# Asphalt patching truck with side loader

**Who and why**
- For municipal road depots and patching contractors. A crew of two repairs potholes all day and takes its own small roller or tool bin along.
- The product is a truck-mounted asphalt patcher with a loader at its right side.

**Goals**
- Lift 3000 kg from the road onto the truck, with the load's centre 2 m outside the truck's side, in under 40 s.
- Pick up 1.2 m further forward without moving the truck; less reach is accepted there.
- Take loads up to 700 mm wide, measured along the truck.
- Stay stable where the verge lies up to 200 mm below the wheels.
- Carry 1.5 m³ of hot mix and hold it at 140 °C in 15 °C air, engine running.
- Lay mix at the rear at an adjustable rate, up to 800 kg/min.
- Carry at least 120 L of primer for hand spraying.
- Last 30,000 full-load lifts.

**Constraints**
- On the road: 4.0 m high, 2.55 m wide without mirrors, 18 t with either a full hopper or a 3000 kg load.
- If power fails or a stop button is pressed, everything holds where it is.
- Road spray, salt and hot bitumen.

**Fits onto**
- A two-axle cab-over chassis plated for 21 t (axles 10 and 13 t), wheelbase 4400 mm.
- Frame 800 mm wide, top 940 mm above the road, ending 5280 mm behind the front axle.
- Rear tyres 1075 mm in diameter, which need 145 mm of rise.
- 24 V with a 150 A alternator; gearbox power take-off to ISO 7653.

**Business**
- 20 vehicles a year, middle price class.
- The maker is a vehicle-body and steelwork firm with cutting, forming, machining, welding and painting. Suppliers offer castings, forgings, gears, mouldings, hydraulics and heat treatment.

# The design

## What 3 t beyond the side does to the truck

The load's centre must reach 1240 + 2000 = 3240 mm from the centreline. I lay the arms out for 3600, which leaves room for careless parking. About the slew centre, 510 right of the middle, the load gives 29.4 kN × 3.09 m = 91 kN m. Tube, hangers and arms, less what the turntable weighs inboard, bring it to about 110 kN m.

The frame's top is at 940. Tyres that rise 145 need 1220, so the deck lies at 1225.

| Choice | Taken | Rejected, and why |
|---|---|---|
| Lifting gear | Two arms joined by a cross tube; the load passes between them | Knuckle-boom crane: 3 t × 3.24 m = 95 kN m is feasible, but one hook lets the load spin beside the cab, and three motions need a skilled driver |
| Shift along the kerb | Slew of 28°: 3.09 m × sin 28° = 1.45 m | Sliding frame: 1.72 m wide plus 1.2 m of travel, in a bay of 2.78 m |
| Cylinders | Inboard, pulling on cranks | Pushing from outboard: only 250 mm lies between pivot and truck side |
| Support | One leg slanted 50°, foot at 1655 | Upright leg at 1110: the load's moment about the line from foot to rear wheels is 7.5 t m instead of 6.4 |
| Emptying the hopper | Auger | Tipping 45° lifts the front edge 1.1 m, and mix leaves in lumps |

## Lifting: the shortest lever comes with the heaviest moment

The arms swing from 10° to 131° above outboard level. At 10° load and gear ask about 96 kN m. Each 125/63 cylinder pulls 161 kN at 200 bar, less losses. Its lever there is 332 mm, so the pair gives 2 × 161 × 0.332 = 107 kN m, a margin of 11%.

Past the vertical the load pulls the other way. At 131° the lever is 173 mm and each cylinder holds back about 187 kN. Counterbalance valves on the barrels are therefore the brake, and a burst hose drops nothing.

The rod sides take 17.6 L for the whole swing. A 50 L/min pump needs 21 s for that; slow ends make it about 28 s.

Each arm is a welded box, 110 wide, deepening by 1.5° a side toward the tip. At the root's depth of 250, the 197 mm hole for the cross tube would leave only 26 mm of web above and below it. Just beyond the root doublers it bends with 43 kN m over 417 cm³, about 100 MPa. The crank sits beside the arm, so the 150/95 boss carries 48 kN m in torsion at 86 MPa.

## Slewing and the road into the chassis

A bought 25 inch slew drive combines ball ring, 150:1 worm and motor. On a 3° slope the 110 kN m turn back with 5.8 kN m, against 18 rated. The worm holds by itself. The tilting moment puts 4 × 110 / (16 × 0.565) = 49 kN on the worst M20 ring screw; class 8.8 is proof to 147, and a preload of 70% of that, 103 kN, keeps the joint shut. The ring needs a flat seat, so both plates are milled after welding.

Raised arms would strike bulkhead or headboard, so the controller slews only below 27°.

Box beams of 200 × 120 × 12.5 form a closed grid that leads the moment forward to the leg. On level ground the leg runs out 848 of its 1150 stroke; the controller keeps 20 in reserve, and the rest reaches 216 mm lower. I estimate 70 kN on the foot. That is 54 kN along the leg, where its cylinder gives 92. Bending in the 150 × 150 × 12.5 leg is about 190 MPa on level ground and 240 at full stroke.

The foot, 220 × 250 mm, presses on the ground with 1.3 N/mm²; a soft verge gives way under that, and the truck leans with the load out. Before release it needs a loose spreading plate, stowed on the truck, sized for the softest verge and tested there under load, 200 mm down. What that verge bears has still to be found out: at 0.1 N/mm² the 70 kN ask for 0.7 m². The plate's thickness and its place on the truck follow from that.

## Slings that never pull straight

Two plates hang freely on the cross tube and stay plumb while the arms swing. I let any one link take half the load on a sling leaning 30° along the tube: 8.5 kN sideways, 870 mm below the tube. That sets the 140 mm hub and the 50 mm pins. The arms close both tube ends, so a whole bush could never be changed; two bronze half shells slide out instead. For the road, sprung bolts lock the plates.

## Keeping mix hot and moving

Slopes at 45° lead to a 280 mm auger in a trough. The tub holds 1.7 m³. The auger sweeps 14.7 L a turn; at 50 rpm, 85% full and 1.6 kg/L that is 1000 kg/min. Oil flow sets the rate.

The tub stands on thin legs, lagged with 50 to 120 mm of mineral wool. Those of the front hopper end meet the 5 mm deck 230 mm ahead of the nearest bearer, where road shocks could crack it; a short bearer on each subframe rail therefore stands right under them. Ten 200 W rods and two 100 W jackets give 2.2 kW, or 92 A of the alternator's 150. Primer pump and controls bring it to 110 A; whether the alternator gives that at idling speed, beside the truck's own needs, has to be worked out from its curve. I estimate the loss at 1.5 kW. Each lid asks about 168 N m at its hinge; its actuator gives 217.

## Twenty a year: cut, fold, weld, then bore

No tooling pays at this volume. Shapes stay flat, folded, rolled or turned, and accuracy comes from machining after welding.

| Pieces | Material | Process | What it asks of the shape |
|---|---|---|---|
| Subframe, grid, leg | S355 hollow section | Sawn, welded | Straight cuts, drained caps |
| Arms, cheeks, cranks, hangers, links | S355 plate | Laser, welded | Pivot and cylinder-pin holes bored in line afterwards |
| Slew plates | S355, 45 and 35 mm | Plasma, milled | Milling stock, hold-down holes |
| Body, hopper, oil tank | S235, mostly 3 to 5 mm | Laser, brake, rolls | Inside radius 1.5 thicknesses |
| Pivot and cylinder pins | 42CrMo4 | Turned, hardened, ground | One keeper slot |
| Bushes; hanger shells | Phosphor bronze | Turned; rolled | Greased, replaceable |
| Leg pads | Acetal | Sawn | Chosen by thickness |

Bought: chassis-cab, cylinders, slew drive, pump, valves, auger with motor and bearing, heaters, 160 L primer vessel, spray set, controls.

## Hoses and wires through a turning ring

Hoses and leads rise through the slew drive's open middle, where 28° only twists them. They cross under the load bed, so none lies in the load's way. The lock's lead runs in a tube inside each arm. Both stop buttons cut the supply to a dump valve that opens without power; valves and worm then hold.

## Assembly and service

1. Pump onto the gearbox.
2. Subframe, deck and body are welded and painted as one piece, fitted with the leg, lowered on, shimmed and bolted.
3. Auger drive, auger, heaters, electrics and tanks.
4. Slew drive, then turntable.
5. Arms and tube are welded with the hangers already on the journals, bored in line, bushed and pinned.
6. Cylinders, load bed, valve, rigging, hoses; then overload and stop tests.

A key reaches all ring screws through the load bed. Heaters unscrew from the rear.

## Check against the brief

| Target | Verdict |
|---|---|
| 3000 kg, 2 m out | Reach met: 2.36 m. Torque margin 11%; strength to be proved in the overload test |
| Under 40 s | To be tested; about 28 s expected |
| 1.2 m forward | Met: 1.45 m, with 2.0 m of reach |
| Load 700 wide | Met: 800 between guards |
| Stable, verge 200 lower | Missed: in a soft verge the foot sinks until it has its spreading plate. The leg reaches 216 lower, with 16 to spare; stability margin estimated at 2.3 on level ground, to be tested |
| 1.5 m³ at 140 °C | Volume met: 1.7 m³. Heat to be tested |
| 800 kg/min | To be tested; 1000 expected |
| 120 L primer | Met: 160 L |
| 30,000 lifts | To be tested; worst weld estimated at 45,000 |
| 4.0 m high | To be measured on the empty truck: 3.95 m at the given frame height, but tyres and springs can use up the rest; if they do, the arms' ends must be shortened |
| 2.55 m wide | Met: 2.53 m over bracket screws and marker lamps |
| 18 t | To be weighed: 14.0 empty + 0.6 crew and fluids + 3.0 = 17.6 t, with 9.2 and 8.4 t on the axles; a full hopper instead, 1.7 m³ × 1.6 = 2.7 t, makes 17.3 t. The spreading plate comes on top |
| Holds on power loss | To be tested |
| Spray, salt, hot bitumen | Not shown: hollow sections are capped and drained, but the paint has yet to be specified and tested against all three |
| Middle price | Not costed; suppliers' prices and shop hours are needed first |

Weak spots that stay open:

- Hopper and load together exceed 18 t, so that is for the site or a permit.
- Passing the vertical, the arms need about 4.65 m of headroom. Wires and branches make that a hazard; the buyer has yet to say what height his streets leave.
- The height limit has 50 mm in hand. The arms' tips stand highest, so they end 225 mm past the cross tube; 40 mm more would stand 40 × sin 131° = 30 mm higher and leave only 20.

The model lacks the foot's spreading plate.

design.py (build123d, millimetres) builds the pieces and their assembly, and ends with product, the parts list, where each made piece names the folder of its shop programs. Its other words: bodies: what moves as one, the first standing still; joins: how the copies of a body hold; joints: a tree, each at 0 in the pose drawn; stops: copies that meet at the end of a range; loops: pins that close a linkage; couples: gears, screws, belts and cables; cables: drawn only; order: each copy with the way it comes from, and how far; show: about six seconds of the product at work; carries: the load of its use; yearly: how many are made in a year; spec: the ratings, loads, sizes and flows of such a product; drives: what moves each axis; tools: tool points with their payload; unit: two parts of one bought reducer or screw. Part 1 of 7:

FILE: design.py
"""Truck-mounted asphalt patcher with a slewing twin-arm side loader.

x runs forward from the front axle, y to the truck's left, z up from the road.
"""
from functools import cache
from math import acos, asin, atan2, cos, degrees, hypot, pi, radians, sin, sqrt, tan

from build123d import *

# ---------------------------------------------------------------- chassis-cab (bought)
TYRE_R, TYRE_W, FRONT_TYRE_W, RIM_R = 537.5, 315, 385, 286  # twin 315/80 R22.5 at the rear, 3350 kg each; 385/65 R22.5 at the front, 5000 kg each
RIM_W, FRONT_RIM_W = 260, 330  # over the flanges
STUD_CIRCLE, STUDS = 335, 10  # ISO 4107 wheel fixing
WHEELBASE = 4400
KINGPIN_Y, STUB, TRACK_ARM, TRACK_DROP = 840, 205, 230, 135
STEER, LOCK = 22, 35
TWIN_Y, TWIN_PITCH = 910, 335
CHASSIS_Y, CHASSIS_TOP, CHASSIS_H, CHASSIS_T = 400, 940, 270, 8
CHASSIS_FRONT, CHASSIS_REAR = 1270, -5280
CAB_ROWS = [(1100, -545, 1165, 1495), (1440, -548, 1178, 1500), (1790, -543, 1178, 1485), (1855, -540, 1170, 1470), (2770, -485, 1092, 1310)]  # z, back, half width, nose
ROOF_ROWS = [(2770, -480, 1080, 1295), (3200, -470, 950, 1070)]
NOSE_R, CORNER_R, CAB_SKIN, CAB_FLOOR = 5500, 190, 30, 1490
BUMPER_PLAN, BUMPER_Z, BUMPER_SEAM = (1000, 1222, 1545), (315, 985), 530
FASCIA_X, FASCIA_TOP, FOG_X = 1272, 1440, 1445
ARCH_R = 695
SIDE_WINDOW = [(305, 2015, 30), (965, 1975, 60), (1180, 1985, 30), (1075, 2580, 60), (290, 2560, 50)]
HEADLAMP_Y, HEADLAMP_Z, HEADLAMP_W, HEADLAMP_H = 950, 712, 340, 205
FOG_Y, FOG_Z = (-480, -130, 130, 480), 675
HEADLAMP_BROW, BUMPER_DIP, BUMPER_LIP, BUMPER_STEP_W = 40, 45, 405, 620
VISOR_ROWS, VISOR_SCREW_Y = [(2575, -480, 1128, 1455), (2700, -480, 1120, 1410), (2790, -480, 1100, 1318)], (300, 570, 890)
GUTTER_SCREW_X, SCREEN_FRAME, COWL_H = (-280, 175, 630), 55, 70
FUEL_FRONT, FUEL_REAR, FUEL_Y, FUEL_W, FUEL_Z, FUEL_H = -1060, -3780, -875, 710, 740, 440
STRAP_X = (-1430, -1805, -2170, -2740, -3125, -3490)
PTO_AT, PUMP_SQUARE = (-1050, 130, 640), 80  # ISO 7653 pump face

# ---------------------------------------------------------------- subframe and deck
SUB_FRONT, SUB_REAR, HALF_WIDTH = -700, -5280, 1240
RAIL = (80, 120, 6)  # width, height, wall
BEARER = (80, 160, 5)
SHORT_BEARER_L = 260  # forward from the third bearer, under the legs of the front hopper end
BASE_BEAM, LEG_BEAM, LEG_BEAM_X = (200, 120, 12.5), (160, 160, 12.5), -1090  # a closed grid leads the loader's moment to the leg
SIDE_RAIL = (60, 120, 5)
SILL = (60, 70, 4)
TUBE_CAP_T, TUBE_CAP_DRAIN = 3, 6  # welded caps keep road spray out of the hollow sections
BEARER_X = (-740, -3150, -3900, -5070, -5240)
BAY_FRONT, BAY_REAR = BEARER_X[2] - BEARER[0] / 2, BEARER_X[3] + BEARER[0] / 2  # between these the rear tyres rise 145 to the floor
SKIRT_T, SKIRT_ARCH = 4, (620, 70)  # length and height of the relief for the tyre's wall
MOUNT_X, MOUNT_W, MOUNT_H, MOUNT_T = (LEG_BEAM_X, -1950, -2560, -3400, -5170), 200, 340, 10
MOUNT_PITCH, MOUNT_Z, MOUNT_BOLT_Z = 110, 870, 805  # the chassis is drilled through the plates, and their faces stay bare
MOUNT_SHIM = 3  # chosen at fitting, 1 to 6
RAIL_Y = CHASSIS_Y + MOUNT_SHIM - RAIL[0] / 2
DECK_T, DECK_SEAM = 5, -3900
SUB_L, SUB_MIDDLE = SUB_FRONT - SUB_REAR, (SUB_FRONT + SUB_REAR) / 2
RAIL_TOP = CHASSIS_TOP + RAIL[1]
DECK_UNDER = RAIL_TOP + BEARER[1]
DECK_Z = DECK_UNDER + DECK_T
INNER_Y = HALF_WIDTH - SIDE_RAIL[0]
SIDE_BEAM_FRONT, SIDE_BEAM_L, SIDE_BEAM_H, SIDE_BEAM_T = -785, 1210, 275, 4
RIB_X, RIB_T = (6, 260, 1200), 5
POST, POST_H, SHOULDER_L, SHOULDER_SLOPE, MID_RAIL_Z = (80, 100, 5), 1205, 340, 30, 2220
BULKHEAD_T, SHOULDER_VENT = 3, (80, 32)
STOW_HOOK_X, STOW_HOOK_Z, STOW_HOOK_T, STOW_HOOK_PITCH, STOW_CAP_T = -860, 1160, 8, 90, 10
FRONT_HOLE, REAR_HOLE, HOSE_HOLE_D = (-1280, 100), (-3440, -170), 200  # hose ways through the deck
WELD_GAP, STOCK_GAP = 0.3, 3  # on the diameter: round a turned piece, and round tube as it is rolled, which lies at the bottom of its hole

# ---------------------------------------------------------------- stabiliser leg, drawn in behind the bulkhead
LEG_BOX, LEG_L, LEG_SLANT, LEG_STROKE = (150, 150, 12.5), 2000, 50, 1150  # its foot meets a level road 1655 from the middle, and reaches 230 lower
HOUSING_BOX, HOUSING_FROM, HOUSING_L, LEG_PLATE_T = (200, 200, 12.5), 210, 1910, 15
MOUTH_SIZE, MOUTH_T = (230, 300), 25  # a collar keeps the mouth square
WEAR_SIDE, WEAR_T, WEAR_PITCH, WEAR_SINK, GREASE_WAY = 100, 12, 60, 21, 6  # pads 11 to 13 thick are chosen at fitting, for 0.5 of play a side
WEAR_AT = (HOUSING_FROM + 30, LEG_L - WEAR_SIDE / 2 - 10)  # in the mouth, and on the leg's top
FOOT_Y, FOOT_Z, FOOT_SIZE, FOOT_T = -1110, 665, (220, 250), 15
LEG_PIN_AT, LEG_BORE, LEG_ROD = (140, 2060), 80, 60  # from the foot
LEG_PIN_D, LEG_HOLE, LEG_WASHER = 36, 36.5, (37, 56, 5)  # the washer's bore, outside and thickness
LEG_X = LEG_BEAM_X + (LEG_BEAM[0] + HOUSING_BOX[0]) / 2 + LEG_PLATE_T

# ---------------------------------------------------------------- slew drive and turntable
SLEW_X, SLEW_Y = -2255, -510
SLEW = 28  # turned toward the cab from square
BASE_L, BASE_LEFT, BASE_T, BASE_BEAM_DX = 1000, 90, 45, 330
RING_SEAT, RING_SEAT_PLAY = 2.5, 0.4  # a recess in each plate centres the drive; it is milled flat within 0.15 after welding
HOLD_HOLE, BASE_HOLD, TABLE_HOLD = 9, (920, 1000), (800, 740)  # the weldments are bolted down for that
BASE_Z = RAIL_TOP + BASE_BEAM[1] + BASE_T - RING_SEAT
INNER_CIRCLE, OUTER_CIRCLE, RING_SCREWS, SLEW_H, SLEW_BORE = 565, 725, 16, 130, 300  # 25 inch slew drive
RACE_R, RACE_Z, BALL_R, INNER_RING_H = 318, 58, 15, 96
SLEW_R, WHEEL_R, WORM_R, WORM_Z, WORM_RATIO = 432, 415, 40, 65, 150
WORM_Y = WHEEL_R + WORM_R + 1
BEAM, TABLE_T, TABLE_BORE, KEY_HOLE = (150, 150, 10), 35, 610, 32  # a key reaches all ring screws through the load bed
TABLE_Z = BASE_Z + SLEW_H - RING_SEAT
BEAM_Z = TABLE_Z + TABLE_T + BEAM[1] / 2
BEAM_TOP = BEAM_Z + BEAM[1] / 2
PIVOT_Y, PIVOT_Z = -480, 1680
PIVOT_BEAM_L, GIRDER_END, CROSS_BEAM_Y = 1700, 1580, (480, 1380)
COVER_W, COVER_FRONT, COVER_FLARE, BUFFER_Y = 110, PIVOT_Y - 40, (950, 1150), -143  # each girder's cover plate widens under the anchor lugs, and runs on to its end
COVER_TONGUE_W, COVER_TAPER = 60, (-380, -230)  # its tongue passes between the crank plates and is welded on the pivot beam
TABLE_REAR, SOLE, SOLE_NOSE = 570, (100, 25), 2  # a flat bar under each girder, butt-welded right through, carries the turntable plate on to its end
BED_W, BED_FRONT, BED_REAR, BED_T, BED_SCREW_X = 800, -520, 1640, 12, 340
GUARD_FRONT, GUARD_H, GUARD_FLARE, GUARD_T, BED_STOP_H = 250, 420, (35, 120), 6, 250  # the guards stand higher than the stowed cylinders' valves and hoses
LASHING_Y, LASHING_T, LASHING_HOLE = -60, 12, 40

# ---------------------------------------------------------------- arms
LIFT, LIFT_LOW, LIFT_STOWED = 11, 10, 131  # above the outboard level; stowed, the arms are 3950 high
REACH, ROOT_HALF, SPLAY = 2650, 700, 10
ARM_W, ROOT_R, TAPER, OVERHANG, TIP_MITRE = 110, 125, 1.5, 225, 15
WEB_T, FLANGE_T, CAP_T = 8, 10, 8
DIAPHRAGM_AT = (900, 1900)
ROOT_PAD_R, ROOT_PAD_L, ROOT_PAD_TIP, ROOT_PAD_T = 100, 240, 40, 15  # a doubler on each web, welded to the boss with a throat of 10
PIPE_D, PIPE_WALL, PIPE_THREAD = 20, 3, 14  # precision tube for conduits and heater pockets, tapped M16 x 1.5 at one end
CONDUIT_AT, CONDUIT_BEND, CONDUIT_OUT, CONDUIT_GAP, CONDUIT_STAY_AT = 360, 50, 25, 4, 2520  # the lock's lead is pushed through it into the journal
ARM_L = REACH / cos(radians(SPLAY))
TIP_HALF = ROOT_HALF + REACH * tan(radians(SPLAY))
BOSS_D, BOSS_BORE, BOSS_FROM, BOSS_L = 150, 95, 450, 350
BUSH_L, BUSH_FLANGE_D, BUSH_FLANGE_T = 60, 120, 8
PRESS, BUSH_SHRINK = 0.09, 0.1  # a bush's bore closes by about its interference
V_RING_H, V_RING_STRETCH, V_RING_PRESS = 6, 2.5, 0.4
PIVOT_D, EYE_PIN_D, PIN_PLAY, PIN_NOSE, PIN_TAIL = 80, 60, 0.08, 4, 25
LUG_T, CHEEK_R, V_RING_W = 25, 110, 9
PIVOT_SHIM_D, PIVOT_SHIM = 144, 4  # chosen at fitting, 1 to 8, so that each V-ring has its width
CHEEK_GAP = V_RING_W + PIVOT_SHIM
CHEEK_AT = (BOSS_FROM - CHEEK_GAP - LUG_T / 2, BOSS_FROM + BOSS_L + CHEEK_GAP + LUG_T / 2)
KEEPER_L, KEEPER_W, KEEPER_T, KEEPER_PITCH, KEEPER_BITE = 150, 50, 10, 110, 10  # the screws lie outside the V-ring's lip
CYLINDER_AT, FORK_GAP, CRANK, CRANK_LEAD, CRANK_EYE_R = 520, 76, 560, 37, 80
ANCHOR = (-1950, -30)  # from the pivot, outboard and up
BORE, ROD, BARREL_D, CLOSED = 125, 63, 145, 1405  # stroke 970
RELIEF, FEED_LOSS, BACK_PRESSURE, CYLINDER_EFFICIENCY = 200, 5, 7, 0.95  # pressures in bar
EYE_R, EYE_W, BEARING_D, BEARING_W = 72, 44, 90, 44  # GE60 spherical bearing
EYE_SPOT_D, EYE_SPOT_AT, EYE_THREAD = 18, EYE_R - 1, 8  # a nipple in each eye's crown greases the bearing
TIE_AT, TIE_L, TIE_T, BUFFER_H, BUFFER_STUD = 280, 100, 10, 75, 41
GAUGE_D, GAUGE_PITCH, GAUGE_L, SENSOR_L = 13.16, 1.337, 12, 60  # pressure sensors, G1/4

# ---------------------------------------------------------------- cross tube, hangers and rigging
TUBE_D, TUBE_WALL, TUBE_HALF, DISC_D, DISC_T = 194, 10, 640, 240, 12
SEAT_D, SEAT_PLAY, SEAT_END, JOURNAL_WALL, SPIGOT_L = 190, 0.15, 1065, 20, 30
SPLICE_NOSE, SPLICE_ROOT = 1, 5  # the journal is bevelled 45 degrees for a butt weld through the tube's whole wall, backed by the spigot and dressed flush
HANGER_AT, HANGER_TILT = 800, (-12, -102)  # front and rear; the rear one stands as far in as the front one, so that plumb links pass the spreading arm and the primer tank
HANGER_T, HANGER_HALF, HANGER_DROP, HANGER_APEX_R = 25, 600, 600, 230
HUB_D, HUB_BORE, HUB_L, NIPPLE_AT = 236, 207, 140, 40  # long, so that the slings' side pull presses the shells with 12 MPa
SHELL_T, SHELL_L, SHELL_ARC, SHELL_HOLE = 8, HUB_L + 6, 178, 10.5  # two half shells slide out when the collar is slackened; their joint is the grease groove
COLLAR_D, COLLAR_L, END_PLAY = 230, 28, 3  # a hub that cocks under side pull stays free of the collar
LOCK_R, LOCK_T, LOCK_THREAD, LOCK_PITCH, LOCK_NOSE, LOCK_PIN, LOCK_STROKE = 165, 20, 30, 1.5, 75, 16, 20
LOCK_L, LOCK_PULL = 130, 600  # a gearmotor and screw draw the bolt, in N
LOCK_LIFT = LIFT - HANGER_TILT[1]  # the bolts drop into the plumb hangers here, and hold them inside the truck's width when stowed
JOURNAL_GLAND_AT, HAND_HOLE_THREAD = 675, (8, 6.8, 16, 22)  # the round plate comes off, and the lead is taken on to this gland by hand
CORNER_PIN, DOUBLER_D, DOUBLER_T = (470, -470), 130, 10
LINK_L, LINK_T, LINK_BOW, LINK_W = 400, 25, 45, 72  # any one link bears half the load on a sling that leans 30 degrees along the tube
SHORT_LINK_L, LINK_EYES, LINK_BLEND = 300, (70, 52), 120  # the rear hook's link, shorter by its shackle
SHACKLE_BAR, SHACKLE_PIN, SHACKLE_EYE, SHACKLE_JAW, SHACKLE_BOW, SHACKLE_L = 28, 32, 66, 47, 75, 108  # EN 13889 bow shackle, 9.5 t: the rear hook's cross joint
LINK_PIN_D, LINK_HOLE, LINK_GAP = 50, 50.5, 47  # the pins carry the moment of that lean into the hanger
LINK_WASHER = (51, 68, 8)  # DIN 1441: bore, outside, thickness
PIN_RIM, PIN_HEAD_T, PIN_END = 7, 10, 21  # of a headed pin; its end stands so far beyond the washer
LINK_SWING = (-30, -3, 68, -55)  # from plumb: front outer, front inner, rear lower, rear upper
THIMBLE_D, ROPE_BEND_D, GROOVE_PITCH, ROPE_D, HOOK_T, HOOK_EYE = 93, 100, 20, 16, 20, 44
FERRULE_D, FERRULE_L = 36, 130  # EN 13411-3
GROMMET_L, GROMMET_SWING, HOOK_TWIST, REAR_HOOK_SWING = 340, (-48, 42), 25, -12  # the front hooks hang on grommets, the rear one on a shackle
EYE_THIMBLE_R, EYE_THIMBLE_ARC, EYE_THIMBLE_LEG = 13, 210, 60
LATCH_AT, LATCH_BACK, LATCH_T, LATCH_PIN, LATCH_PIN_L = (33, -45), 16, 1.5, 5, 28

# ---------------------------------------------------------------- hopper body
BODY_FRONT, BODY_REAR, BODY_H, WAIST, LEAN, ROOF_LIP = -3560, -5110, 1250, 545, 150, 80
WALL_T, END_T, HEAD_H, HEAD_HALF, HEAD_LIP, GUSSET_L = 3, 4, 1000, 1000, 90, 150
BODY_L = BODY_FRONT - BODY_REAR - 2 * END_T
BODY_TOP = DECK_Z + BODY_H
PANEL_W, PANEL_H, PANEL_T, PANEL_PITCH, PANEL_Z, PANEL_LAP = 470, 410, 2, 505, 290, 32
HANDLE_W, HANDLE_H, HANDLE_IN, HANDLE_DEEP, CAM_BITE = 60, 90, 105, 22, 12
CAM_CRANK = (54, 68)  # the crank passes outside the corners of the handle's cup
DOOR_HINGE_D, DOOR_HINGE_L, DOOR_HINGE_PITCH, DOOR_OPEN = 12, 60, 280, 90
LOCKER_L, LOCKER_DEEP, LOCKER_H = 1020, 260, 520
CABINET_L, CABINET_W, CABINET_H, CABINET_PANEL_W, CABINET_PANEL_Z = 360, 430, 1150, 310, (290, 780)
HATCH_L, HATCH_W, HATCH_BRIDGE, LID_LAP, LID_T, LID_GAP = 1100, 1600, 80, 50, 4, 2
GRID_BAR, GRID_PITCH, GRID_BARS = (50, 8), 120, 14
LID_SWITCH_Y, LID_SWITCH_GAP, LID_SWITCH_H, LID_TONGUE = 70, 2, 40, (50, 200)  # a tongue of each lid lands over a switch on the rear wall
LID_BOX, LID_BOX_IN, LID_LEVER, LID_LEVER_DIP, LID_OPEN, FORK_T = (40, 40, 4), 50, 205, 30, 90, 5
ACTUATOR_OUT, ACTUATOR_SHUT, ACTUATOR_RISE = 60, 410, 60  # from the rear wall; pin to pin; pin above its post
HINGE_X, HINGE_Y, HINGE_D, HINGE_L, HINGE_LUG, ROOF_HALF = 400, 860, 20, 120, 24, HALF_WIDTH - LEAN - 10
AUGER_Z, AUGER_D, AUGER_PITCH, AUGER_CORE, FLIGHT_FROM, TROUGH_R = 1470, 280, 250, 60, 75, 154
WOOL_T, SLOPE_WOOL_T, TROUGH_WOOL_T, SLAB_L, SLAB_PITCH = 60, 120, 80, 466, 473
TUB_HALF, TUB_TOP, TUB_EDGE = 1000, BODY_H - WOOL_T, 40  # the tub is lagged all round and touches neither side walls nor roof
CRADLE_T, CRADLE_RIB, CRADLE_LEG, KEEL_W = 6, 100, 140, 30  # it stands on thin legs over the bearers, and a keel holds it in braking
HEATER_FIRST, HEATER_PITCH, HEATERS_A_SIDE, POCKET_OUT = 100, 240, 5, 20  # rod heaters lie in pockets under the slopes, and unscrew at the rear wall
HEATER_D, HEATER_L, HEATER_HEAD = 12.5, 1450, (44, 60)
BOARD_T, BOARD_INSET = 50, 10  # the end insulation stands clear of the seams that close it in
HOPPER_L, AUGER_UP = BODY_L - 2 * (WOOL_T + END_T), AUGER_Z - DECK_Z
SPOUT_D, SPOUT_WALL, FLANGE_SIDE, FLANGE_SCREWS, PAD_T = 324, 8, 350, 270, 16
CHUTE_X, CHUTE_HALF, CHUTE_W, CHUTE_MOUTH, CHUTE_TOP = -5530, 130, 380, 480, 1660  # the mouth is an arm's length, 850, below the flights
FLAP_TAIL, FLAP_WEIGHT, FLAP_HINGE_Y = 160, (80, 25), 100  # the flap opens under 3 kg of mix
ADAPTER_SQUARE, ADAPTER_FOOT, ADAPTER_D, ADAPTER_THREAD = 120, 14, 134, 24  # the adapter's own four screws hold it on the pad
MOTOR_CIRCLE, MOTOR_PILOT, MOTOR_FLANGE_T, SPLINE = 106.4, 82.55, 16, (6, 26, 32, 6)  # SAE A flange with four bolts; ISO 14: teeth, root, tip, width
TAIL_NUT, TAIL_PITCH, TAB_T, NOSE_GAP = (58, 9), 1.5, 1.25, 10  # a KM8 nut behind the bearing takes the auger's thrust, and its nose floats on the spline
ADAPTER_L, ADAPTER_NOSE, SHAFT_SLEEVE, TAIL_SEAL_T = 60, 100, (114.3, 6), 15
SPOUT_JACKET = (260, 40)  # length and thickness
SPRAY_AT, SPRAY_BOLTS = (-2950, 1040), 190
PRIMER_AT, PRIMER_R, PRIMER_CIRCLE, STAY_Z, STAY_T, STAY_HOLE = (-3350, 1040), 185, 300, 2200, 12, 378
VALVE_AT, VALVE_BOLTS = (470, 2080), (340, 90)
STRIP_W, WALL_SEAM_X, CABINET_RIB_Z = 30, -4180, (2065, 2215)
HEAD_POST, HEAD_POST_Y, HEAD_POST_Z, GRAB_AT = (42.4, 3.2), 240, (2360, 3120), (-130, 2700)

# ---------------------------------------------------------------- oil tank and electrics
TANK_AT, TANK_L, TANK_W, TANK_H, TANK_T, TANK_FLOOR_T, TANK_BOLTS = (-1070, 720), 700, 460, 360, 3, 6, (760, 220)
PORT_D, PORT_PITCH, PORT_BOSS_D, PORT_NECK_D, PORT_NECK_L, PORT_H = 33.25, 2.309, 60, 48, 4, 20  # G1
TOP_PORT_X, SUCTION_AT, LEVEL_AT, DRAIN_AT = 240, (-170, 55), (0, 230), (280, 160)  # the oil stands 300 deep
SUCTION_D, SUCTION_BORE, SOCKET_L, BALL_VALVE_L = 47.8, 38, 24, 100  # G1 1/2: 0.7 m/s
BAFFLE_H, DIP_L, MANHOLE, COVER_LAP, COVER_T, GASKET_T = 220, 230, (240, 320), 30, 5, (3, 2.5)  # the gasket free and fitted
RELAY_BOX, RELAY_SCREWS = (170, 280, 110), (200, 160)
STOP_AT, PENDANT_AT, FITTING_PITCH = (-1050, 1600), (-800, 1600), 90  # on the rear wall
CABLE_WAYS = [(-955, 1330), (-905, 1330), (-880, 1380), (-930, 1380), (-855, 1330), (-880, 1280), (-930, 1280)]  # through both end walls; the cables are fed in from the rear, and caught at the side panel
GLAND_D, GLAND_PITCH = 16, 1.5
LAMP_AT, LAMP_HOLE = (-1040, 2400), 20
CLINCH_HOLE, RIVET_NUT_HOLE, RIVET_NUT_HEAD = 8.7, 13, 2  # for the M6 and M10 nuts in sheet

MIN = (Align.CENTER, Align.CENTER, Align.MIN)
SIDES = (-1, 1)


# ================================================================ sketches and stock shapes
def polar(radius, angle):
    return radius * cos(radians(angle)), radius * sin(radians(angle))


def grid(width, height, at=(0, 0)):
    """The four corners of a hole pattern."""
    return [(at[0] + i * width / 2, at[1] + j * height / 2) for i in SIDES for j in SIDES]


def circle_of(diameter, count):
    return [polar(diameter / 2, (k + 0.5) * 360 / count) for k in range(count)]


def outline(*corners):
    """A polygon of (x, y) or (x, y, corner radius)."""
    with BuildSketch() as sketch:
        Polygon(*[c[:2] for c in corners], align=None)
        for corner in corners:
            if len(corner) > 2:
                fillet(sketch.vertices().sort_by_distance((*corner[:2], 0))[0], corner[2])
    return sketch.sketch


def symmetric(*half):
    """A polygon from the corners of its half at +x."""
    return outline(*half, *[(-x, *rest) for x, *rest in half[::-1]])


def window(width, height, radius, at=(0, 0)):
    with BuildSketch() as sketch:
        with Locations(at):
            RectangleRounded(width, height, radius)
    return sketch.sketch


def disc(diameter):
    with BuildSketch() as sketch:
        Circle(diameter / 2)
    return sketch.sketch


def prism(sketch, axis, start, end):
    """A sketch in (y, z), (x, z) or (x, y), drawn out along x, y or z."""
    plane = {"x": Plane.YZ.offset(start), "y": Plane.XZ.offset(-end), "z": Plane.XY.offset(start)}[axis]
    with BuildPart() as part:
        extrude(plane * sketch, end - start, dir=plane.z_dir)
    return part.part


def block(xs, ys, zs):
    return Solid.make_box(xs[1] - xs[0], ys[1] - ys[0], zs[1] - zs[0], Plane((xs[0], ys[0], zs[0])))


def rod(radius, start, end):
    way = Vector(end) - Vector(start)
    return Solid.make_cylinder(radius, way.length, Plane(start, z_dir=way))


def turned(*profile):
    """A half section of (radius, z) turned about z."""
    with BuildPart() as part:
        revolve(Plane.XZ * outline(*profile), Axis.Z)
    return part.part


def ring(bore, outside, start, end):
    return turned((bore / 2, start), (outside / 2, start), (outside / 2, end), (bore / 2, end))


def plate(sketch, thickness, *holes):
    """A flat piece on z = 0; each of holes is (diameter, places)."""
    with BuildPart() as part:
        extrude(sketch, thickness, dir=(0, 0, 1))
        for diameter, places in holes:
            with Locations(*[(*p, thickness) for p in places]):
                Hole(diameter / 2)
    return part.part


def box_bar(section, length, mitres=(0, 0), holes=()):
    """A hollow section along x about its middle; holes are (x, diameter) in its top wall."""
    width, height, wall = section
    start, end = (tan(radians(m)) * height for m in mitres)
    with BuildPart() as part:
        with BuildSketch(Plane.YZ):
            RectangleRounded(width, height, 2 * wall)
            RectangleRounded(width - 2 * wall, height - 2 * wall, wall, mode=Mode.SUBTRACT)
        extrude(amount=length / 2 + height, both=True)
        ends = outline((-length / 2 - start, -height), (length / 2 + end, -height), (length / 2 - end, height), (-length / 2 + start, height))
        add(prism(ends, "y", -width, width), mode=Mode.INTERSECT)
        for x, diameter in holes:
            with Locations((x, 0, height / 2)):
                Hole(diameter / 2, depth=wall + 1)
    return part.part


def folded(profile, thickness, length):
    """Sheet along x about its middle, folded to the (y, z) corners of its outer face; the inside radius is 1.5 thicknesses."""
    points = [Vector(p) for p in profile]
    lefts = [Vector(a.Y - b.Y, b.X - a.X).normalized() for a, b in zip(points, points[1:])]
    shifts = [lefts[0], *[(a + b) / (1 + a.dot(b)) for a, b in zip(lefts, lefts[1:])], lefts[-1]]
    inner = [tuple(p + s * thickness)[:2] for p, s in zip(points, shifts)][::-1]
    bent = lambda line, radius: [line[0], *[(*p, radius) for p in line[1:-1]], line[-1]]
    return prism(outline(*bent(profile, 2.5 * thickness), *bent(inner, 1.5 * thickness)), "x", -length / 2, length / 2)


def rolled(radius, thickness, angle, length):
    """Sheet along x about its middle, rolled to an outside radius; it starts at the bottom and rises toward +y."""
    with BuildPart() as part:
        with BuildSketch():
            with Locations((0, -radius + thickness / 2)):
                Rectangle(length, thickness)
        revolve(axis=Axis.X, revolution_arc=angle)
        add(part.part.rotate(Axis.X, 90), mode=Mode.REPLACE)
    return part.part


def frame(origin, x_dir, z_dir):
    return Location(Plane(origin, x_dir, z_dir))


# ================================================================ chassis-cab, bought complete
def cab_plan(back, half, nose, inset=0, corner=CORNER_R):
    """The cab seen from above: a bowed nose, round corners, straight sides."""
    back, half, nose, bow, corner, rear = back + inset, half - inset, nose - inset, NOSE_R - inset, corner - inset, 110 - inset
    lean = degrees(asin((half - corner) / (bow - corner)))
    shoulder = Vector(nose - bow, 0) + Vector(polar(bow, lean))
    side = shoulder.X - corner * cos(radians(lean))
    with BuildSketch() as sketch:
        with BuildLine():
            ThreePointArc((shoulder.X, -shoulder.Y), (nose, 0), shoulder)
            Line((back, rear - half), (back, half - rear))
            for s in SIDES:
                RadiusArc((shoulder.X, s * shoulder.Y), (side, s * half), -s * corner)
                Line((side, s * half), (back + rear, s * half))
                RadiusArc((back + rear, s * half), (back, s * (half - rear)), -s * rear)
        make_face()
    return sketch.sketch


def lofted(rows, inset=0, corner=CORNER_R):
    with BuildPart() as part:
        loft([Pos(0, 0, z) * cab_plan(*row, inset, corner).face() for z, *row in rows], ruled=True)
    return part.part


@cache
def cab_skin(inset=0):
    return lofted(CAB_ROWS, inset)


def fascia(inset, start, end):
    """The upright band below the bonnet panel."""
    return prism(cab_plan(*CAB_ROWS[1][1:], inset), "z", start, end) & block((FASCIA_X, 2000), (-1500, 1500), (start, end))


def bumper_face(inset):
    return prism(cab_plan(*BUMPER_PLAN, inset, corner=240), "z", *BUMPER_Z)


def both_sides(sketch):
    return prism(sketch, "y", -1500, 1500)


def wing_outline():
    return outline((-685, 975), (-672, 1285, 200), (-545, 1500, 40), (470, 1500, 480), (750, 1095), (600, 1095), (648, 925), (648, 850), (-300, 850), (-300, 975))


def windscreen_outline(side=0, foot=0):
    return outline((1305 + side, 1860 + foot), (1800, 1860 + foot), (1800, 2690 - side), (1155 + side, 2690 - side))


def make_cab_shell():
    door = outline((196, 1300), (1258, 1000), (1262, 1850, 300), (1120, 2625, 110), (215, 2640, 70))
    with BuildSketch() as seams:
        offset(door, 5)
        offset(door, -5, mode=Mode.SUBTRACT)
    with BuildSketch() as pillar:  # the seam of the door's frame, and the one over the corner panel
        offset(door, 32)
        offset(door, 26, mode=Mode.SUBTRACT)
        add(between((900, 1400), (1845, 2700)), mode=Mode.INTERSECT)
        add(between((1255, 1420), (1842, 1848)))
    with BuildSketch() as panels:
        add(outline((-280, 2045, 50), (122, 2040, 50), (118, 2550, 50), (-268, 2545, 50)))
        add(outline((-255, 2070, 30), (97, 2065, 30), (93, 2525, 30), (-243, 2520, 30)), mode=Mode.SUBTRACT)
        add(window(260, 165, 20, (365, 1690)))
        add(outline((490, 1415), (1245, 1410), (1245, 1436), (490, 1441)))
        add(outline((215, 1800), (1248, 1745), (1248, 1771), (215, 1826)))
        add(outline((-440, 1985), (180, 1985), (180, 2005), (-440, 2005)))
    with BuildPart() as cab:
        add(cab_skin())
        add(both_sides(seams.sketch) - cab_skin(14), mode=Mode.SUBTRACT)
        add(both_sides(panels.sketch) - cab_skin(8), mode=Mode.SUBTRACT)
        add(both_sides(pillar.sketch) - cab_skin(5), mode=Mode.SUBTRACT)
        for s in SIDES:  # seams of the corner panels
            add(block((1300, 1700), (s * 930 - 4, s * 930 + 4), (1400, 1900)) - cab_skin(12), mode=Mode.SUBTRACT)
        add(cab_skin(CAB_SKIN) - block((-700, 1700), (-1300, 1300), (CAB_FLOOR, CAB_FLOOR + CAB_SKIN)), mode=Mode.SUBTRACT)
        for opening in (windscreen_outline(), outline(*SIDE_WINDOW), wing_outline()):
            add(both_sides(opening), mode=Mode.SUBTRACT)
        add(block((FASCIA_X, 1700), (-1300, 1300), (1000, FASCIA_TOP)), mode=Mode.SUBTRACT)
    return cab.part


def make_cab_roof():
    def dome(inset):
        (low, *foot), (high, *crown) = ROOF_ROWS
        with BuildPart() as part:
            add(lofted([(low, *foot), (high - inset, *crown)], inset, corner=230))
            fillet(part.edges().group_by(Axis.Z)[-1], 85 - inset)
        return part.part

    with BuildPart() as roof:
        add(dome(0))
        add(both_sides(outline((-330, 2890, 40), (560, 2900, 40), (560, 3090, 40), (-290, 3075, 40))) - dome(8), mode=Mode.SUBTRACT)
        add(both_sides(outline((1031, 2770), (1039, 2770), (894, 3210), (886, 3210))) - dome(6), mode=Mode.SUBTRACT)  # seam of the front cap
        add(both_sides(window(380, 12, 5, (680, 3082))) - dome(4), mode=Mode.SUBTRACT)  # the panel's crease runs on over the lamp
        add(dome(25), mode=Mode.SUBTRACT)
    return roof.part


def make_windscreen():
    with BuildPart() as glass:
        add(cab_skin(3) & both_sides(windscreen_outline(SCREEN_FRAME, COWL_H)))
        add(cab_skin(12), mode=Mode.SUBTRACT)
    return glass.part


def make_windscreen_frame():
    with BuildPart() as trim:
        add(cab_skin() & both_sides(windscreen_outline()))
        add(both_sides(windscreen_outline(SCREEN_FRAME, COWL_H)), mode=Mode.SUBTRACT)
        add(cab_skin(16), mode=Mode.SUBTRACT)
    return trim.part


@cache
def make_right_wind_deflector():
    edge = outline((275, 2590, 20), (1090, 2610, 70), (1150, 2280), (1095, 2280), (1045, 2540, 50), (320, 2525, 30))
    with BuildPart() as deflector:
        add(cab_skin(-14) & prism(edge, "y", -1500, 0))
        add(cab_skin(), mode=Mode.SUBTRACT)
    return deflector.part


@cache
def make_right_window():
    with BuildPart() as glass:
        add(cab_skin(16) & prism(outline(*SIDE_WINDOW), "y", -1500, 0))
        add(cab_skin(24), mode=Mode.SUBTRACT)
    return glass.part


def on_nose(row, y):
    """Where the bowed nose of a row stands at y."""
    return Vector(row[3] - NOSE_R + sqrt(NOSE_R ** 2 - y ** 2), y, row[0])


def make_sun_visor():
    with BuildSketch() as scallops:
        with Locations(*[(s * 950, VISOR_ROWS[0][0]) for s in SIDES]):
            Ellipse(130, 45)
    with BuildPart() as visor:
        add(lofted(VISOR_ROWS))
        for y in (s * y for s in SIDES for y in VISOR_SCREW_Y):
            for share in (0.85, 0.3) if abs(y) == VISOR_SCREW_Y[0] else (0.85,):  # screw heads, two at each stay
                head = on_nose(VISOR_ROWS[0], y) * (1 - share) + on_nose(VISOR_ROWS[1], y) * share
                add(rod(9, head - Vector(6, 0, 2), head + Vector(6, 0, 2)))
        add(lofted(VISOR_ROWS, 14) - block((-700, 1700), (-1300, 1300), (CAB_ROWS[-1][0], 2800)), mode=Mode.SUBTRACT)
        for y in (s * VISOR_SCREW_Y[0] for s in SIDES):
            add(prism(outline((1300, 2740), (1300, 2705), (1428, 2600), (1396, 2695)), "y", y - 8, y + 8))
        add(cab_skin(-1), mode=Mode.SUBTRACT)
        add(lofted(ROOF_ROWS, -1, corner=230), mode=Mode.SUBTRACT)
        add(prism(scallops.sketch, "x", 1200, 1700), mode=Mode.SUBTRACT)
        add(both_sides(outline((1105, 2800), (1130, 2690), (1290, 2575), (1700, 2570), (1700, 2800))), mode=Mode.INTERSECT)
    return visor.part


def make_gutter():
    top, back, half, nose = CAB_ROWS[-1]
    with BuildPart() as gutter:
        add(prism(cab_plan(back, half, nose, -18), "z", top - 75, top))
        add(cab_skin(), mode=Mode.SUBTRACT)
        add(block((1105, 1700), (-1300, 1300), (2600, 2800)), mode=Mode.SUBTRACT)
        for s in SIDES:
            add(block((1027, 1035), sorted((s * (half + 13), s * (half + 20))), (top - 75, top)), mode=Mode.SUBTRACT)  # seam of the end cap
            for x in GUTTER_SCREW_X:
                add(rod(10, (x, s * (half + 15), top - 35), (x, s * (half + 23), top - 35)))
    return gutter.part


def make_cab_interior():  # bunk, seats, dashboard and steering wheel
    floor = CAB_FLOOR + CAB_SKIN
    with BuildPart() as trim:
        add(block((-480, 1250), (-1100, 1100), (floor, floor + 15)))
        add(prism(outline((-480, floor), (80, floor), (80, 1800, 40), (-480, 1800)), "y", -1080, 1080))
        add(prism(outline((1050, floor), (1340, floor), (1340, 1850), (950, 1900, 50), (950, 1720, 50)), "y", -950, 950))
        for s in SIDES:
            add(prism(outline((220, floor), (700, floor), (740, 1800, 50), (340, 1780, 40), (240, 2480, 40), (130, 2470, 40)), "y", s * 680 - 250, s * 680 + 250))
        with Locations(Pos(850, 680, 2020) * Rot(0, -30, 0)):
            Torus(215, 18)
            Box(40, 430, 20)
            Cylinder(35, 300, align=(Align.CENTER, Align.CENTER, Align.MAX))
    return trim.part


def make_grille_panel():
    with BuildPart() as panel:
        add(fascia(45, BUMPER_Z[1], FASCIA_TOP))
        add(fascia(100, BUMPER_Z[1], FASCIA_TOP), mode=Mode.SUBTRACT)
        for s in SIDES:  # headlamp washers
            add(rod(16, (1380, s * 775, 1058), (1412, s * 775, 1058)))
    return panel.part


def make_grille():
    slats, pitch, low = 7, 57, 1040
    with BuildSketch() as bars:
        with Locations(*[(0, low + 16 + k * pitch) for k in range(slats)]):
            Rectangle(2000, 32)
        add(outline((-640, low), (640, low), (920, FASCIA_TOP), (-920, FASCIA_TOP)), mode=Mode.INTERSECT)
    with BuildPart() as grille:
        add(fascia(0, low, FASCIA_TOP) & prism(bars.sketch, "x", 1300, 1700))
        for y in (-520, -260, 0, 260, 520):
            add(fascia(18, low, FASCIA_TOP) & block((1300, 1700), (y - 10, y + 10), (low, FASCIA_TOP)))
        for s in SIDES:  # the slats' ends are linked
            add(fascia(10, low, FASCIA_TOP) & prism(outline((s * 615, low), (s * 637, low), (s * 897, low + 372), (s * 875, low + 372)), "x", 1300, 1700))
        add(fascia(44, low, FASCIA_TOP), mode=Mode.SUBTRACT)
    return grille.part


@cache
def make_right_corner_panel():
    with BuildPart() as panel:
        add(fascia(-12, 1100, FASCIA_TOP))
        chamfer(panel.edges().group_by(Axis.Z)[-1].filter_by(GeomType.CIRCLE), 11)
        add(fascia(44, 1100, FASCIA_TOP), mode=Mode.SUBTRACT)
        add(prism(outline((-1300, 1100), (-740, 1100), (-1010, FASCIA_TOP), (-1300, FASCIA_TOP)), "x", 1200, 1700), mode=Mode.INTERSECT)
    return panel.part


def headlamp_outline(side, inset=0):
    y, half, low, high = side * HEADLAMP_Y, HEADLAMP_W / 2 - inset, HEADLAMP_Z - HEADLAMP_H / 2 + inset, HEADLAMP_Z + HEADLAMP_H / 2 - inset
    return outline((y - half, low, 40), (y + half, low, 40), (y + half, high - 15, 40), (y, high + HEADLAMP_BROW, 320), (y - half, high - 15, 40))


def make_bumper():
    low, high = BUMPER_Z
    with BuildPart() as bumper:
        add(bumper_face(0))
        fillet(bumper.edges().group_by(Axis.Z)[-1], 45)
        add(block((800, 1240), (-1300, 1300), (low, high)), mode=Mode.SUBTRACT)
        add(block((1200, 1700), (-1300, 1300), (BUMPER_SEAM - 5, BUMPER_SEAM + 5)) - bumper_face(10), mode=Mode.SUBTRACT)
        for s in SIDES:
            add(prism(headlamp_outline(s), "x", 1345, 1700), mode=Mode.SUBTRACT)
            add(prism(headlamp_outline(s, -16) - headlamp_outline(s, -10), "x", 1345, 1700) - bumper_face(4), mode=Mode.SUBTRACT)  # seam of the bezel
            add(block((1400, 1700), (s * 330 - 4, s * 330 + 4), (low, high)) - bumper_face(8), mode=Mode.SUBTRACT)
            add(block((1400, 1700), (s * 655 - 4, s * 655 + 4), (BUMPER_SEAM, FOG_Z)) - bumper_face(8), mode=Mode.SUBTRACT)
            add(block((1400, 1700), sorted((s * 345, s * 655)), (785, 797)) - bumper_face(5), mode=Mode.SUBTRACT)
        add(block((1400, 1700), (-640, 640), (560, 570)) - bumper_face(5), mode=Mode.SUBTRACT)
        add(block((1370, 1700), (-1300, 1300), (BUMPER_LIP - 12, BUMPER_LIP + 12)) - bumper_face(9), mode=Mode.SUBTRACT)  # hollow above the spoiler's lip
        add(prism(symmetric((750, high + 1), (660, high - BUMPER_DIP, 80)), "x", 1425, 1700), mode=Mode.SUBTRACT)
        add(prism(window(1320, 135, 30, (0, FOG_Z)), "x", FOG_X, 1700), mode=Mode.SUBTRACT)
        add(prism(window(BUMPER_STEP_W, 36, 8, (0, 495)), "x", 1475, 1700), mode=Mode.SUBTRACT)  # step slot
        add(prism(outline((-800, low - 1), (800, low - 1), (720, low + 35), (-720, low + 35)), "x", 1200, 1700), mode=Mode.SUBTRACT)
        add(block((1200, 1420), (-720, 720), (low, high - 40)), mode=Mode.SUBTRACT)
    return bumper.part


@cache
def make_right_headlamp():
    with BuildSketch() as flutes:
        with Locations((-HEADLAMP_Y, HEADLAMP_Z - 5)):
            with GridLocations(24, 0, 11, 1):
                Rectangle(6, HEADLAMP_H - 60)
        with Locations((-HEADLAMP_Y, HEADLAMP_Z + HEADLAMP_H / 2 - 22)):  # under the brow
            Rectangle(HEADLAMP_W, 6)
    with BuildPart() as lamp:
        add(prism(headlamp_outline(-1, 12), "x", 1345, 1700) & bumper_face(4))
        add(prism(flutes.sketch, "x", 1345, 1700) - bumper_face(7), mode=Mode.SUBTRACT)
    return lamp.part


def make_bumper_step_plate():
    with BuildSketch() as plan:
        with Locations((BUMPER_PLAN[2] - NOSE_R, 0)):
            Circle(NOSE_R + 3)
            Circle(NOSE_R, mode=Mode.SUBTRACT)
        add(between((1400, 1700), (-BUMPER_STEP_W / 2, BUMPER_STEP_W / 2)), mode=Mode.INTERSECT)
    return prism(plan.sketch, "z", BUMPER_LIP - 51, BUMPER_LIP - 19)


def make_fog_lamp_panel():
    with BuildPart() as panel:
        add(prism(window(1310, 125, 26, (0, FOG_Z)), "x", FOG_X, FOG_X + 40))
        for y in FOG_Y:  # bezels
            add(prism(window(160, 105, 28, (y, FOG_Z)) - window(137, 82, 19, (y, FOG_Z)), "x", FOG_X + 40, FOG_X + 80))
    return panel.part


def make_fog_lamp():
    with BuildPart() as lamp:
        extrude(Plane.YZ * window(135, 80, 18), 48)
        fillet(lamp.edges().group_by(Axis.X)[-1], 10)
    return lamp.part


def make_number_plate():
    return prism(window(520, 120, 10, (0, 815)), "x", BUMPER_PLAN[2], BUMPER_PLAN[2] + 4)


@cache
def make_right_wing():
    with BuildPart() as wing:
        add(prism(wing_outline(), "y", -1235, -1130))
        chamfer(wing.edges().group_by(Axis.Y)[0].filter_by(lambda e: e.center().Z > 1110), 35)
        add(rod(ARCH_R, (0, -1300, TYRE_R), (0, -1000, TYRE_R)), mode=Mode.SUBTRACT)
        add(block((75, 83), (-1240, -1228), (1200, 1500)), mode=Mode.SUBTRACT)
        add(prism(Pos(0, TYRE_R) * (disc(2 * ARCH_R + 260) - disc(2 * ARCH_R + 244)), "y", -1240, -1231), mode=Mode.SUBTRACT)  # crease round the arch
        add(prism(window(660, 10, 4, (-140, 1445)), "y", -1240, -1229), mode=Mode.SUBTRACT)
        add(prism(window(680, 36, 12, (-165, 1472)), "y", -1239, -1195))  # trim strip
    return wing.part


def make_wing_reflector():
    return prism(window(135, 34, 5), "y", -2, 2)


def make_mudflap():
    with BuildPart() as flap:
        add(prism(window(390, 510, 25), "x", -8, 0))
        add(prism(window(370, 30, 8, (0, 230)), "x", 0, 40))  # its rail lies on the mudguard
        add(rod(ARCH_R + 12, (ARCH_R + 12, -200, 0), (ARCH_R + 12, 200, 0)), mode=Mode.SUBTRACT)
    return flap.part


def make_indicator():
    with BuildPart() as lens:
        extrude(window(130, 70, 12), 8)
        fillet(lens.edges().group_by(Axis.Z)[-1], 5)
    return lens.part


@cache
def make_front_mudguard():
    with BuildSketch() as arch:
        with Locations((0, TYRE_R)):
            Circle(ARCH_R + 12)
            Circle(ARCH_R, mode=Mode.SUBTRACT)
        add(outline((-800, 330), (0, 330), (0, 930), (800, 930), (800, 1400), (-800, 1400)), mode=Mode.INTERSECT)
    return prism(arch.sketch, "y", -(1130 - CHASSIS_Y) / 2, (1130 - CHASSIS_Y) / 2)


@cache
def make_right_step():
    with BuildPart() as step:
        add(block((660, 1240), (-1200, -880), (320, 925)))
        add(prism(outline((585, 320, 15), (690, 320), (750, 770), (570, 775, 15)), "y", -1222, -1190))
        add(block((660, 1240), (-1222, -1190), (320, 345)))
        add(prism(outline((720, 345), (1215, 345), (1215, 900), (760, 900)), "y", -1230, -960), mode=Mode.SUBTRACT)
        add(block((700, 1230), (-1222, -950), (635, 665)))
        for top, drop in ((357, 37), (677, 64)):  # the treads' end caps
            add(prism(outline((1135, top, 6), (1135, top - 37), (1225, top - drop, 12), (1225, top, 6)), "y", -1230, -1020))
        add(block((1075, 1240), (-1195, -1140), (925, BUMPER_Z[1] - 3)))  # filler under the indicator
    return step.part


def make_tread():
    with BuildPart() as tread:
        extrude(window(385, 200, 15), 12)
        with Locations((0, 0, 12)):
            with GridLocations(42, 0, 9, 1):
                Box(14, 170, 8, mode=Mode.SUBTRACT)
    return tread.part


@cache
def make_right_door_skirt():
    with BuildPart() as skirt:
        add(prism(outline((606, 1088), (1262, 1088), (1262, BUMPER_Z[1]), (1075, BUMPER_Z[1]), (1075, 925), (654, 925)), "y", -1205, -1140))
        fillet(skirt.edges().group_by(Axis.Y)[0].sort_by(Axis.Z)[-1], 20)
    return skirt.part


def make_right_door_handle():
    with BuildPart() as handle:
        extrude(Plane.XZ * window(250, 155, 16), 8)
        extrude(Plane.XZ * window(175, 55, 14, (32, 35)), 30)
        add(rod(17, (-90, 0, 28), (-90, -20, 28)))  # lock barrel
        add(block((-92, -88), (-20, -12), (19, 37)), mode=Mode.SUBTRACT)
    return handle.part


def make_cab_catch():
    with BuildPart() as catch:
        extrude(window(30, 70, 10), 14)
        fillet(catch.edges().group_by(Axis.Z)[-1], 5)
    return catch.part

def make_marker_lamp():
    return turned((0, 0), (42, 0), (38, 26, 18), (0, 26))


def make_roof_lamp():
    with BuildPart() as lamp:
        extrude(window(130, 56, 26), 32)
        fillet(lamp.edges().group_by(Axis.Z)[-1], 18)
    return lamp.part


@cache
def make_right_mirror():
    top, bottom, out = (1000, -1400, 2600), (1005, -1400, 1950), 17
    with BuildPart() as head:
        with BuildLine() as arm:
            FilletPolyline((1170, -1085, 2560), top, bottom, (1120, -1150, 1915), radius=55)
        with BuildSketch(Plane(arm.line @ 0, z_dir=arm.line % 0)):
            Circle(out)
        sweep(path=arm.line)
        for z, height in ((2400, 430), (2065, 215)):
            with BuildPart(Pos(900, -1440, z) * Rot(0, 0, -25)) as case:
                Box(110, 210, height)
                fillet(case.edges(), 40)
            add(prism(window(135, 60, 28, (965, -1400)), "z", z - 40, z + 40))  # clamp
            add(rod(7, (965, -1400, z), (965, -1366, z)))  # its screw
        add(rod(out + 6, (1003, -1400, 2120), (1002, -1400, 2345)))  # cable sleeve
        add(prism(outline((1010, 1960, 30), (1050, 1800, 60), (1170, 1800, 60), (1190, 1970, 30)), "y", -1215, -1140))
        add(cab_skin(-0.5), mode=Mode.SUBTRACT)
    return head.part


def make_wiper():
    with BuildPart() as wiper:
        Cylinder(8, 20, align=MIN)
        add(rod(24, (0, 0, 8), (0, 0, 40)))
        add(rod(9, (0, 0, 30), (-480, 150, 30)))
        add(rod(8, (-150, 135, 24), (-810, 165, 6)))
        add(rod(14, (-480, 150, 12), (-480, 150, 42)))
    return wiper.part


def chassis_holes():
    return [hole for x in MOUNT_X for hole in grid(MOUNT_PITCH, MOUNT_PITCH, (x, MOUNT_BOLT_Z))]


def make_chassis_frame():
    low, inner = CHASSIS_TOP - CHASSIS_H, CHASSIS_Y - CHASSIS_T
    with BuildPart() as chassis:
        for s in SIDES:
            channel = [(CHASSIS_Y, low), (CHASSIS_Y, CHASSIS_TOP), (330, CHASSIS_TOP), (330, CHASSIS_TOP - CHASSIS_T), (inner, CHASSIS_TOP - CHASSIS_T), (inner, low + CHASSIS_T), (330, low + CHASSIS_T), (330, low)]
            add(prism(outline(*[(s * y, z) for y, z in channel]), "x", CHASSIS_REAR, CHASSIS_FRONT))
            for x in (-400, 1150):  # cab mounts
                add(rod(32, (x, s * 365, CHASSIS_TOP), (x, s * 365, CAB_FLOOR)))
            add(block((CHASSIS_FRONT - 10, 1420), (s * 365 - 35, s * 365 + 35), (low, CHASSIS_TOP - 10)))
            add(rod(25, (900, s * inner, 800), (900, s * 880, 800)))  # step stay
            add(rod(20, (-5030, s * inner, 880), (-5030, s * 1200, 880)))  # mudguard stay
        for x in (-1650, -2950, -3900, -4850):
            add(block((x - 50, x + 50), (-inner, inner), (CHASSIS_TOP - 100, CHASSIS_TOP - CHASSIS_T)))
        add(block((1000, 1100), (-inner, inner), (low, low + 60)))
        for x in (STRAP_X[0], STRAP_X[2], STRAP_X[4]):  # tank brackets
            add(block((x - 30, x + 30), (FUEL_Y + FUEL_W / 2 + 8, -CHASSIS_Y), (low, 900)))
        add(block((CHASSIS_REAR - 10, CHASSIS_REAR), (-CHASSIS_Y, CHASSIS_Y), (480, CHASSIS_TOP)))
        add(block((CHASSIS_REAR - 100, CHASSIS_REAR - 10), (-1000, 1000), (480, 580)))  # underrun bar
        for x, z in chassis_holes():
            add(rod(CLEAR[16] / 2, (x, -500, z), (x, 500, z)), mode=Mode.SUBTRACT)
    return chassis.part


def make_power_unit():  # radiator, engine, gearbox and propeller shaft
    x, y, z = PTO_AT
    with BuildPart() as unit:
        add(prism(outline((-170, 540, 30), (170, 540, 30), (290, 760), (290, 1080), (190, 1120), (190, 1340, 40), (-190, 1340, 40), (-190, 1120), (-290, 1080), (-290, 760)), "x", -300, 850))
        add(rod(280, (-480, 0, 780), (-300, 0, 780)))
        add(prism(window(440, 400, 70, (0, 740)), "x", x, -480))
        add(rod(250, (850, 0, 1030), (1000, 0, 1030)))
        add(block((1000, 1100), (-315, 315), (CHASSIS_TOP - CHASSIS_H + 60, 1420)))
        add(rod(45, (x + 20, -60, 760), (-WHEELBASE + 430, 0, TYRE_R + 10)))
        add(block((-WHEELBASE + 400, -WHEELBASE + 440), (-70, 70), (TYRE_R - 60, TYRE_R + 80)))
        for p, q in grid(PUMP_SQUARE, PUMP_SQUARE, (y, z)):
            add(rod(6, (x, p, q), (x + 28, p, q)), mode=Mode.SUBTRACT)
    return unit.part


def leaf_spring(x, seat):
    low = CHASSIS_TOP - CHASSIS_H
    return outline((x - 700, low), (x - 700, low - 40), (x - 120, seat), (x + 120, seat), (x + 700, low - 40), (x + 700, low), (x + 640, low), (x + 640, low - 25), (x, seat + 50), (x - 640, low - 25), (x - 640, low))


def make_front_axle():
    with BuildPart() as axle:
        half = [(KINGPIN_Y - 40, TYRE_R + 45), (600, TYRE_R + 45), (480, 560), (300, 560), (200, 520)]
        under = [(KINGPIN_Y - 40, TYRE_R - 45), (640, TYRE_R - 45), (500, 440)]
        add(prism(outline(*half, *[(-y, z) for y, z in half[::-1]], *[(-y, z) for y, z in under], *under[::-1]), "x", -40, 40))
        for s in SIDES:
            add(prism(leaf_spring(0, 550), "y", s * 365 - 35, s * 365 + 35))
            with Locations((0, s * KINGPIN_Y, TYRE_R)):
                Cylinder(69, 120)
            for lock in (-LOCK, LOCK):  # lock stops
                with Locations(Pos(0, s * KINGPIN_Y, TYRE_R) * Rot(0, 0, lock) * Pos(-s * lock, s * 49.9, 0)):
                    Box(30, 40, 60)
            with Locations((0, s * KINGPIN_Y, TYRE_R)):
                Cylinder(25.1, 130, mode=Mode.SUBTRACT)
    return axle.part


@cache
def make_right_knuckle():
    with BuildPart() as knuckle:
        Cylinder(25, 200)
        add(block((-60, 60), (-100, -70), (-110, 110)))
        for z in (-110, 60.5):
            add(prism(window(90, 130, 30, (0, -25)), "z", z, z + 49.5))
        add(rod(44.9, (0, -90, 0), (0, -STUB - 110, 0)))
        add(rod(60, (0, -STUB - 110, 0), (0, -STUB - 125, 0)))
        add(prism(window(TRACK_ARM + 50, 50, 24, (-TRACK_ARM / 2, 0)), "z", -115, -85))
        add(rod(15, (-TRACK_ARM, 0, -TRACK_DROP - 25), (-TRACK_ARM, 0, -100)))
        add(rod(24, (-TRACK_ARM, 0, -TRACK_DROP - 32), (-TRACK_ARM, 0, -TRACK_DROP - 20)))
    return knuckle.part


def make_track_rod():
    with BuildPart() as bar:
        add(rod(18, (0, -KINGPIN_Y, 0), (0, KINGPIN_Y, 0)))
        with Locations((0, -KINGPIN_Y), (0, KINGPIN_Y)):
            Cylinder(32, 39)
            Cylinder(15.1, 39, mode=Mode.SUBTRACT)
    return bar.part


def make_rear_axle():
    with BuildPart() as axle:
        with Locations((-WHEELBASE, 0, TYRE_R)):
            Sphere(225, rotation=(90, 0, 0))
        add(rod(75, (-WHEELBASE, -640, TYRE_R), (-WHEELBASE, 640, TYRE_R)))
        add(rod(100, (-WHEELBASE, 0, TYRE_R), (-WHEELBASE + 400, 0, TYRE_R)))
        add(rod(54.9, (-WHEELBASE, -TWIN_Y - 160, TYRE_R), (-WHEELBASE, TWIN_Y + 160, TYRE_R)))
        for s in SIDES:
            add(prism(leaf_spring(-WHEELBASE, 590), "y", s * 365 - 35, s * 365 + 35))
            add(rod(70, (-WHEELBASE, s * (TWIN_Y + 160), TYRE_R), (-WHEELBASE, s * (TWIN_Y + 175), TYRE_R)))
    return axle.part


def make_tyre(width):
    wall = [(RIM_R, 40), (RIM_R + 18, 36), (335, 23), (338, 17), (346, 14), (351, 16), (410, -10, 170), (480, 10), (484, 7), (491, 9), (493, 14), (TYRE_R, 26, 28)]  # with two ribs
    half = [(r, width / 2 - inset, *corner) for r, inset, *corner in wall]
    for z in (0.27 * width, 0.09 * width):  # tread grooves
        half += [(TYRE_R, z + 7), (TYRE_R - 14, z + 5), (TYRE_R - 14, z - 5), (TYRE_R, z - 7)]
    with BuildPart() as tyre:
        add(turned(*half, *[(p[0], -p[1], *p[2:]) for p in half[::-1]]))
        with Locations(*[(0, 0, s * (width / 2 - 28)) for s in SIDES]):
            with PolarLocations(TYRE_R, 36, 5):  # shoulder notches
                Box(44, 12, 50, mode=Mode.SUBTRACT)
    return tyre.part


def rim_barrel(z, width):
    half = [(RIM_R, width / 2 - 11), (RIM_R + 14, width / 2 - 7), (RIM_R + 14, width / 2), (RIM_R - 12, width / 2)]
    return turned(*[(r, z + s * out) for s in SIDES for r, out in half[::s]])


def make_front_rim():
    with BuildPart() as rim:
        add(rim_barrel(0, FRONT_RIM_W))
        add(turned((141, 116), (205, 116), (RIM_R - 8, 30), (RIM_R - 8, 50), (212, 130), (141, 130)))
        with PolarLocations(243, STUDS, 18):
            Cylinder(20, 300, mode=Mode.SUBTRACT)
    return rim.part


def make_front_hub():
    with BuildPart() as hub:
        add(turned((45, -104), (195, -104), (195, 60), (180, 116), (140, 116), (140, 130), (208, 130), (205, 142), (135, 146), (128, 132), (112, 132), (108, 160), (70, 160), (70, 109.5), (45, 109.5)))
        with BuildSketch(Plane.XY.offset(135)):
            with PolarLocations(STUD_CIRCLE / 2, STUDS):
                RegularPolygon(18, 6)
        extrude(amount=30)
        with Locations((0, 0, 160)):
            with PolarLocations(STUD_CIRCLE / 2, STUDS):  # domed caps
                Sphere(14)
        with BuildSketch(Plane.XY.offset(132)):
            with PolarLocations(120, STUDS):  # the hub's own bolts
                RegularPolygon(7, 6)
        extrude(amount=12)
    return hub.part


def make_hub_cap():
    with BuildPart() as cap:
        add(turned((0, 0), (106, 0), (106, 6), (84, 6), (78, 26, 12), (0, 30)))
        with BuildSketch(Plane.XY.offset(6)):
            with PolarLocations(95, STUDS, 18):
                RegularPolygon(8, 6)
        extrude(amount=7)
    return cap.part


def make_rim_ring():
    edge = FRONT_RIM_W / 2
    return turned((RIM_R + 3, edge), (RIM_R + 14, edge), (RIM_R + 14, edge + 4, 3), (RIM_R + 3, edge + 4, 3))
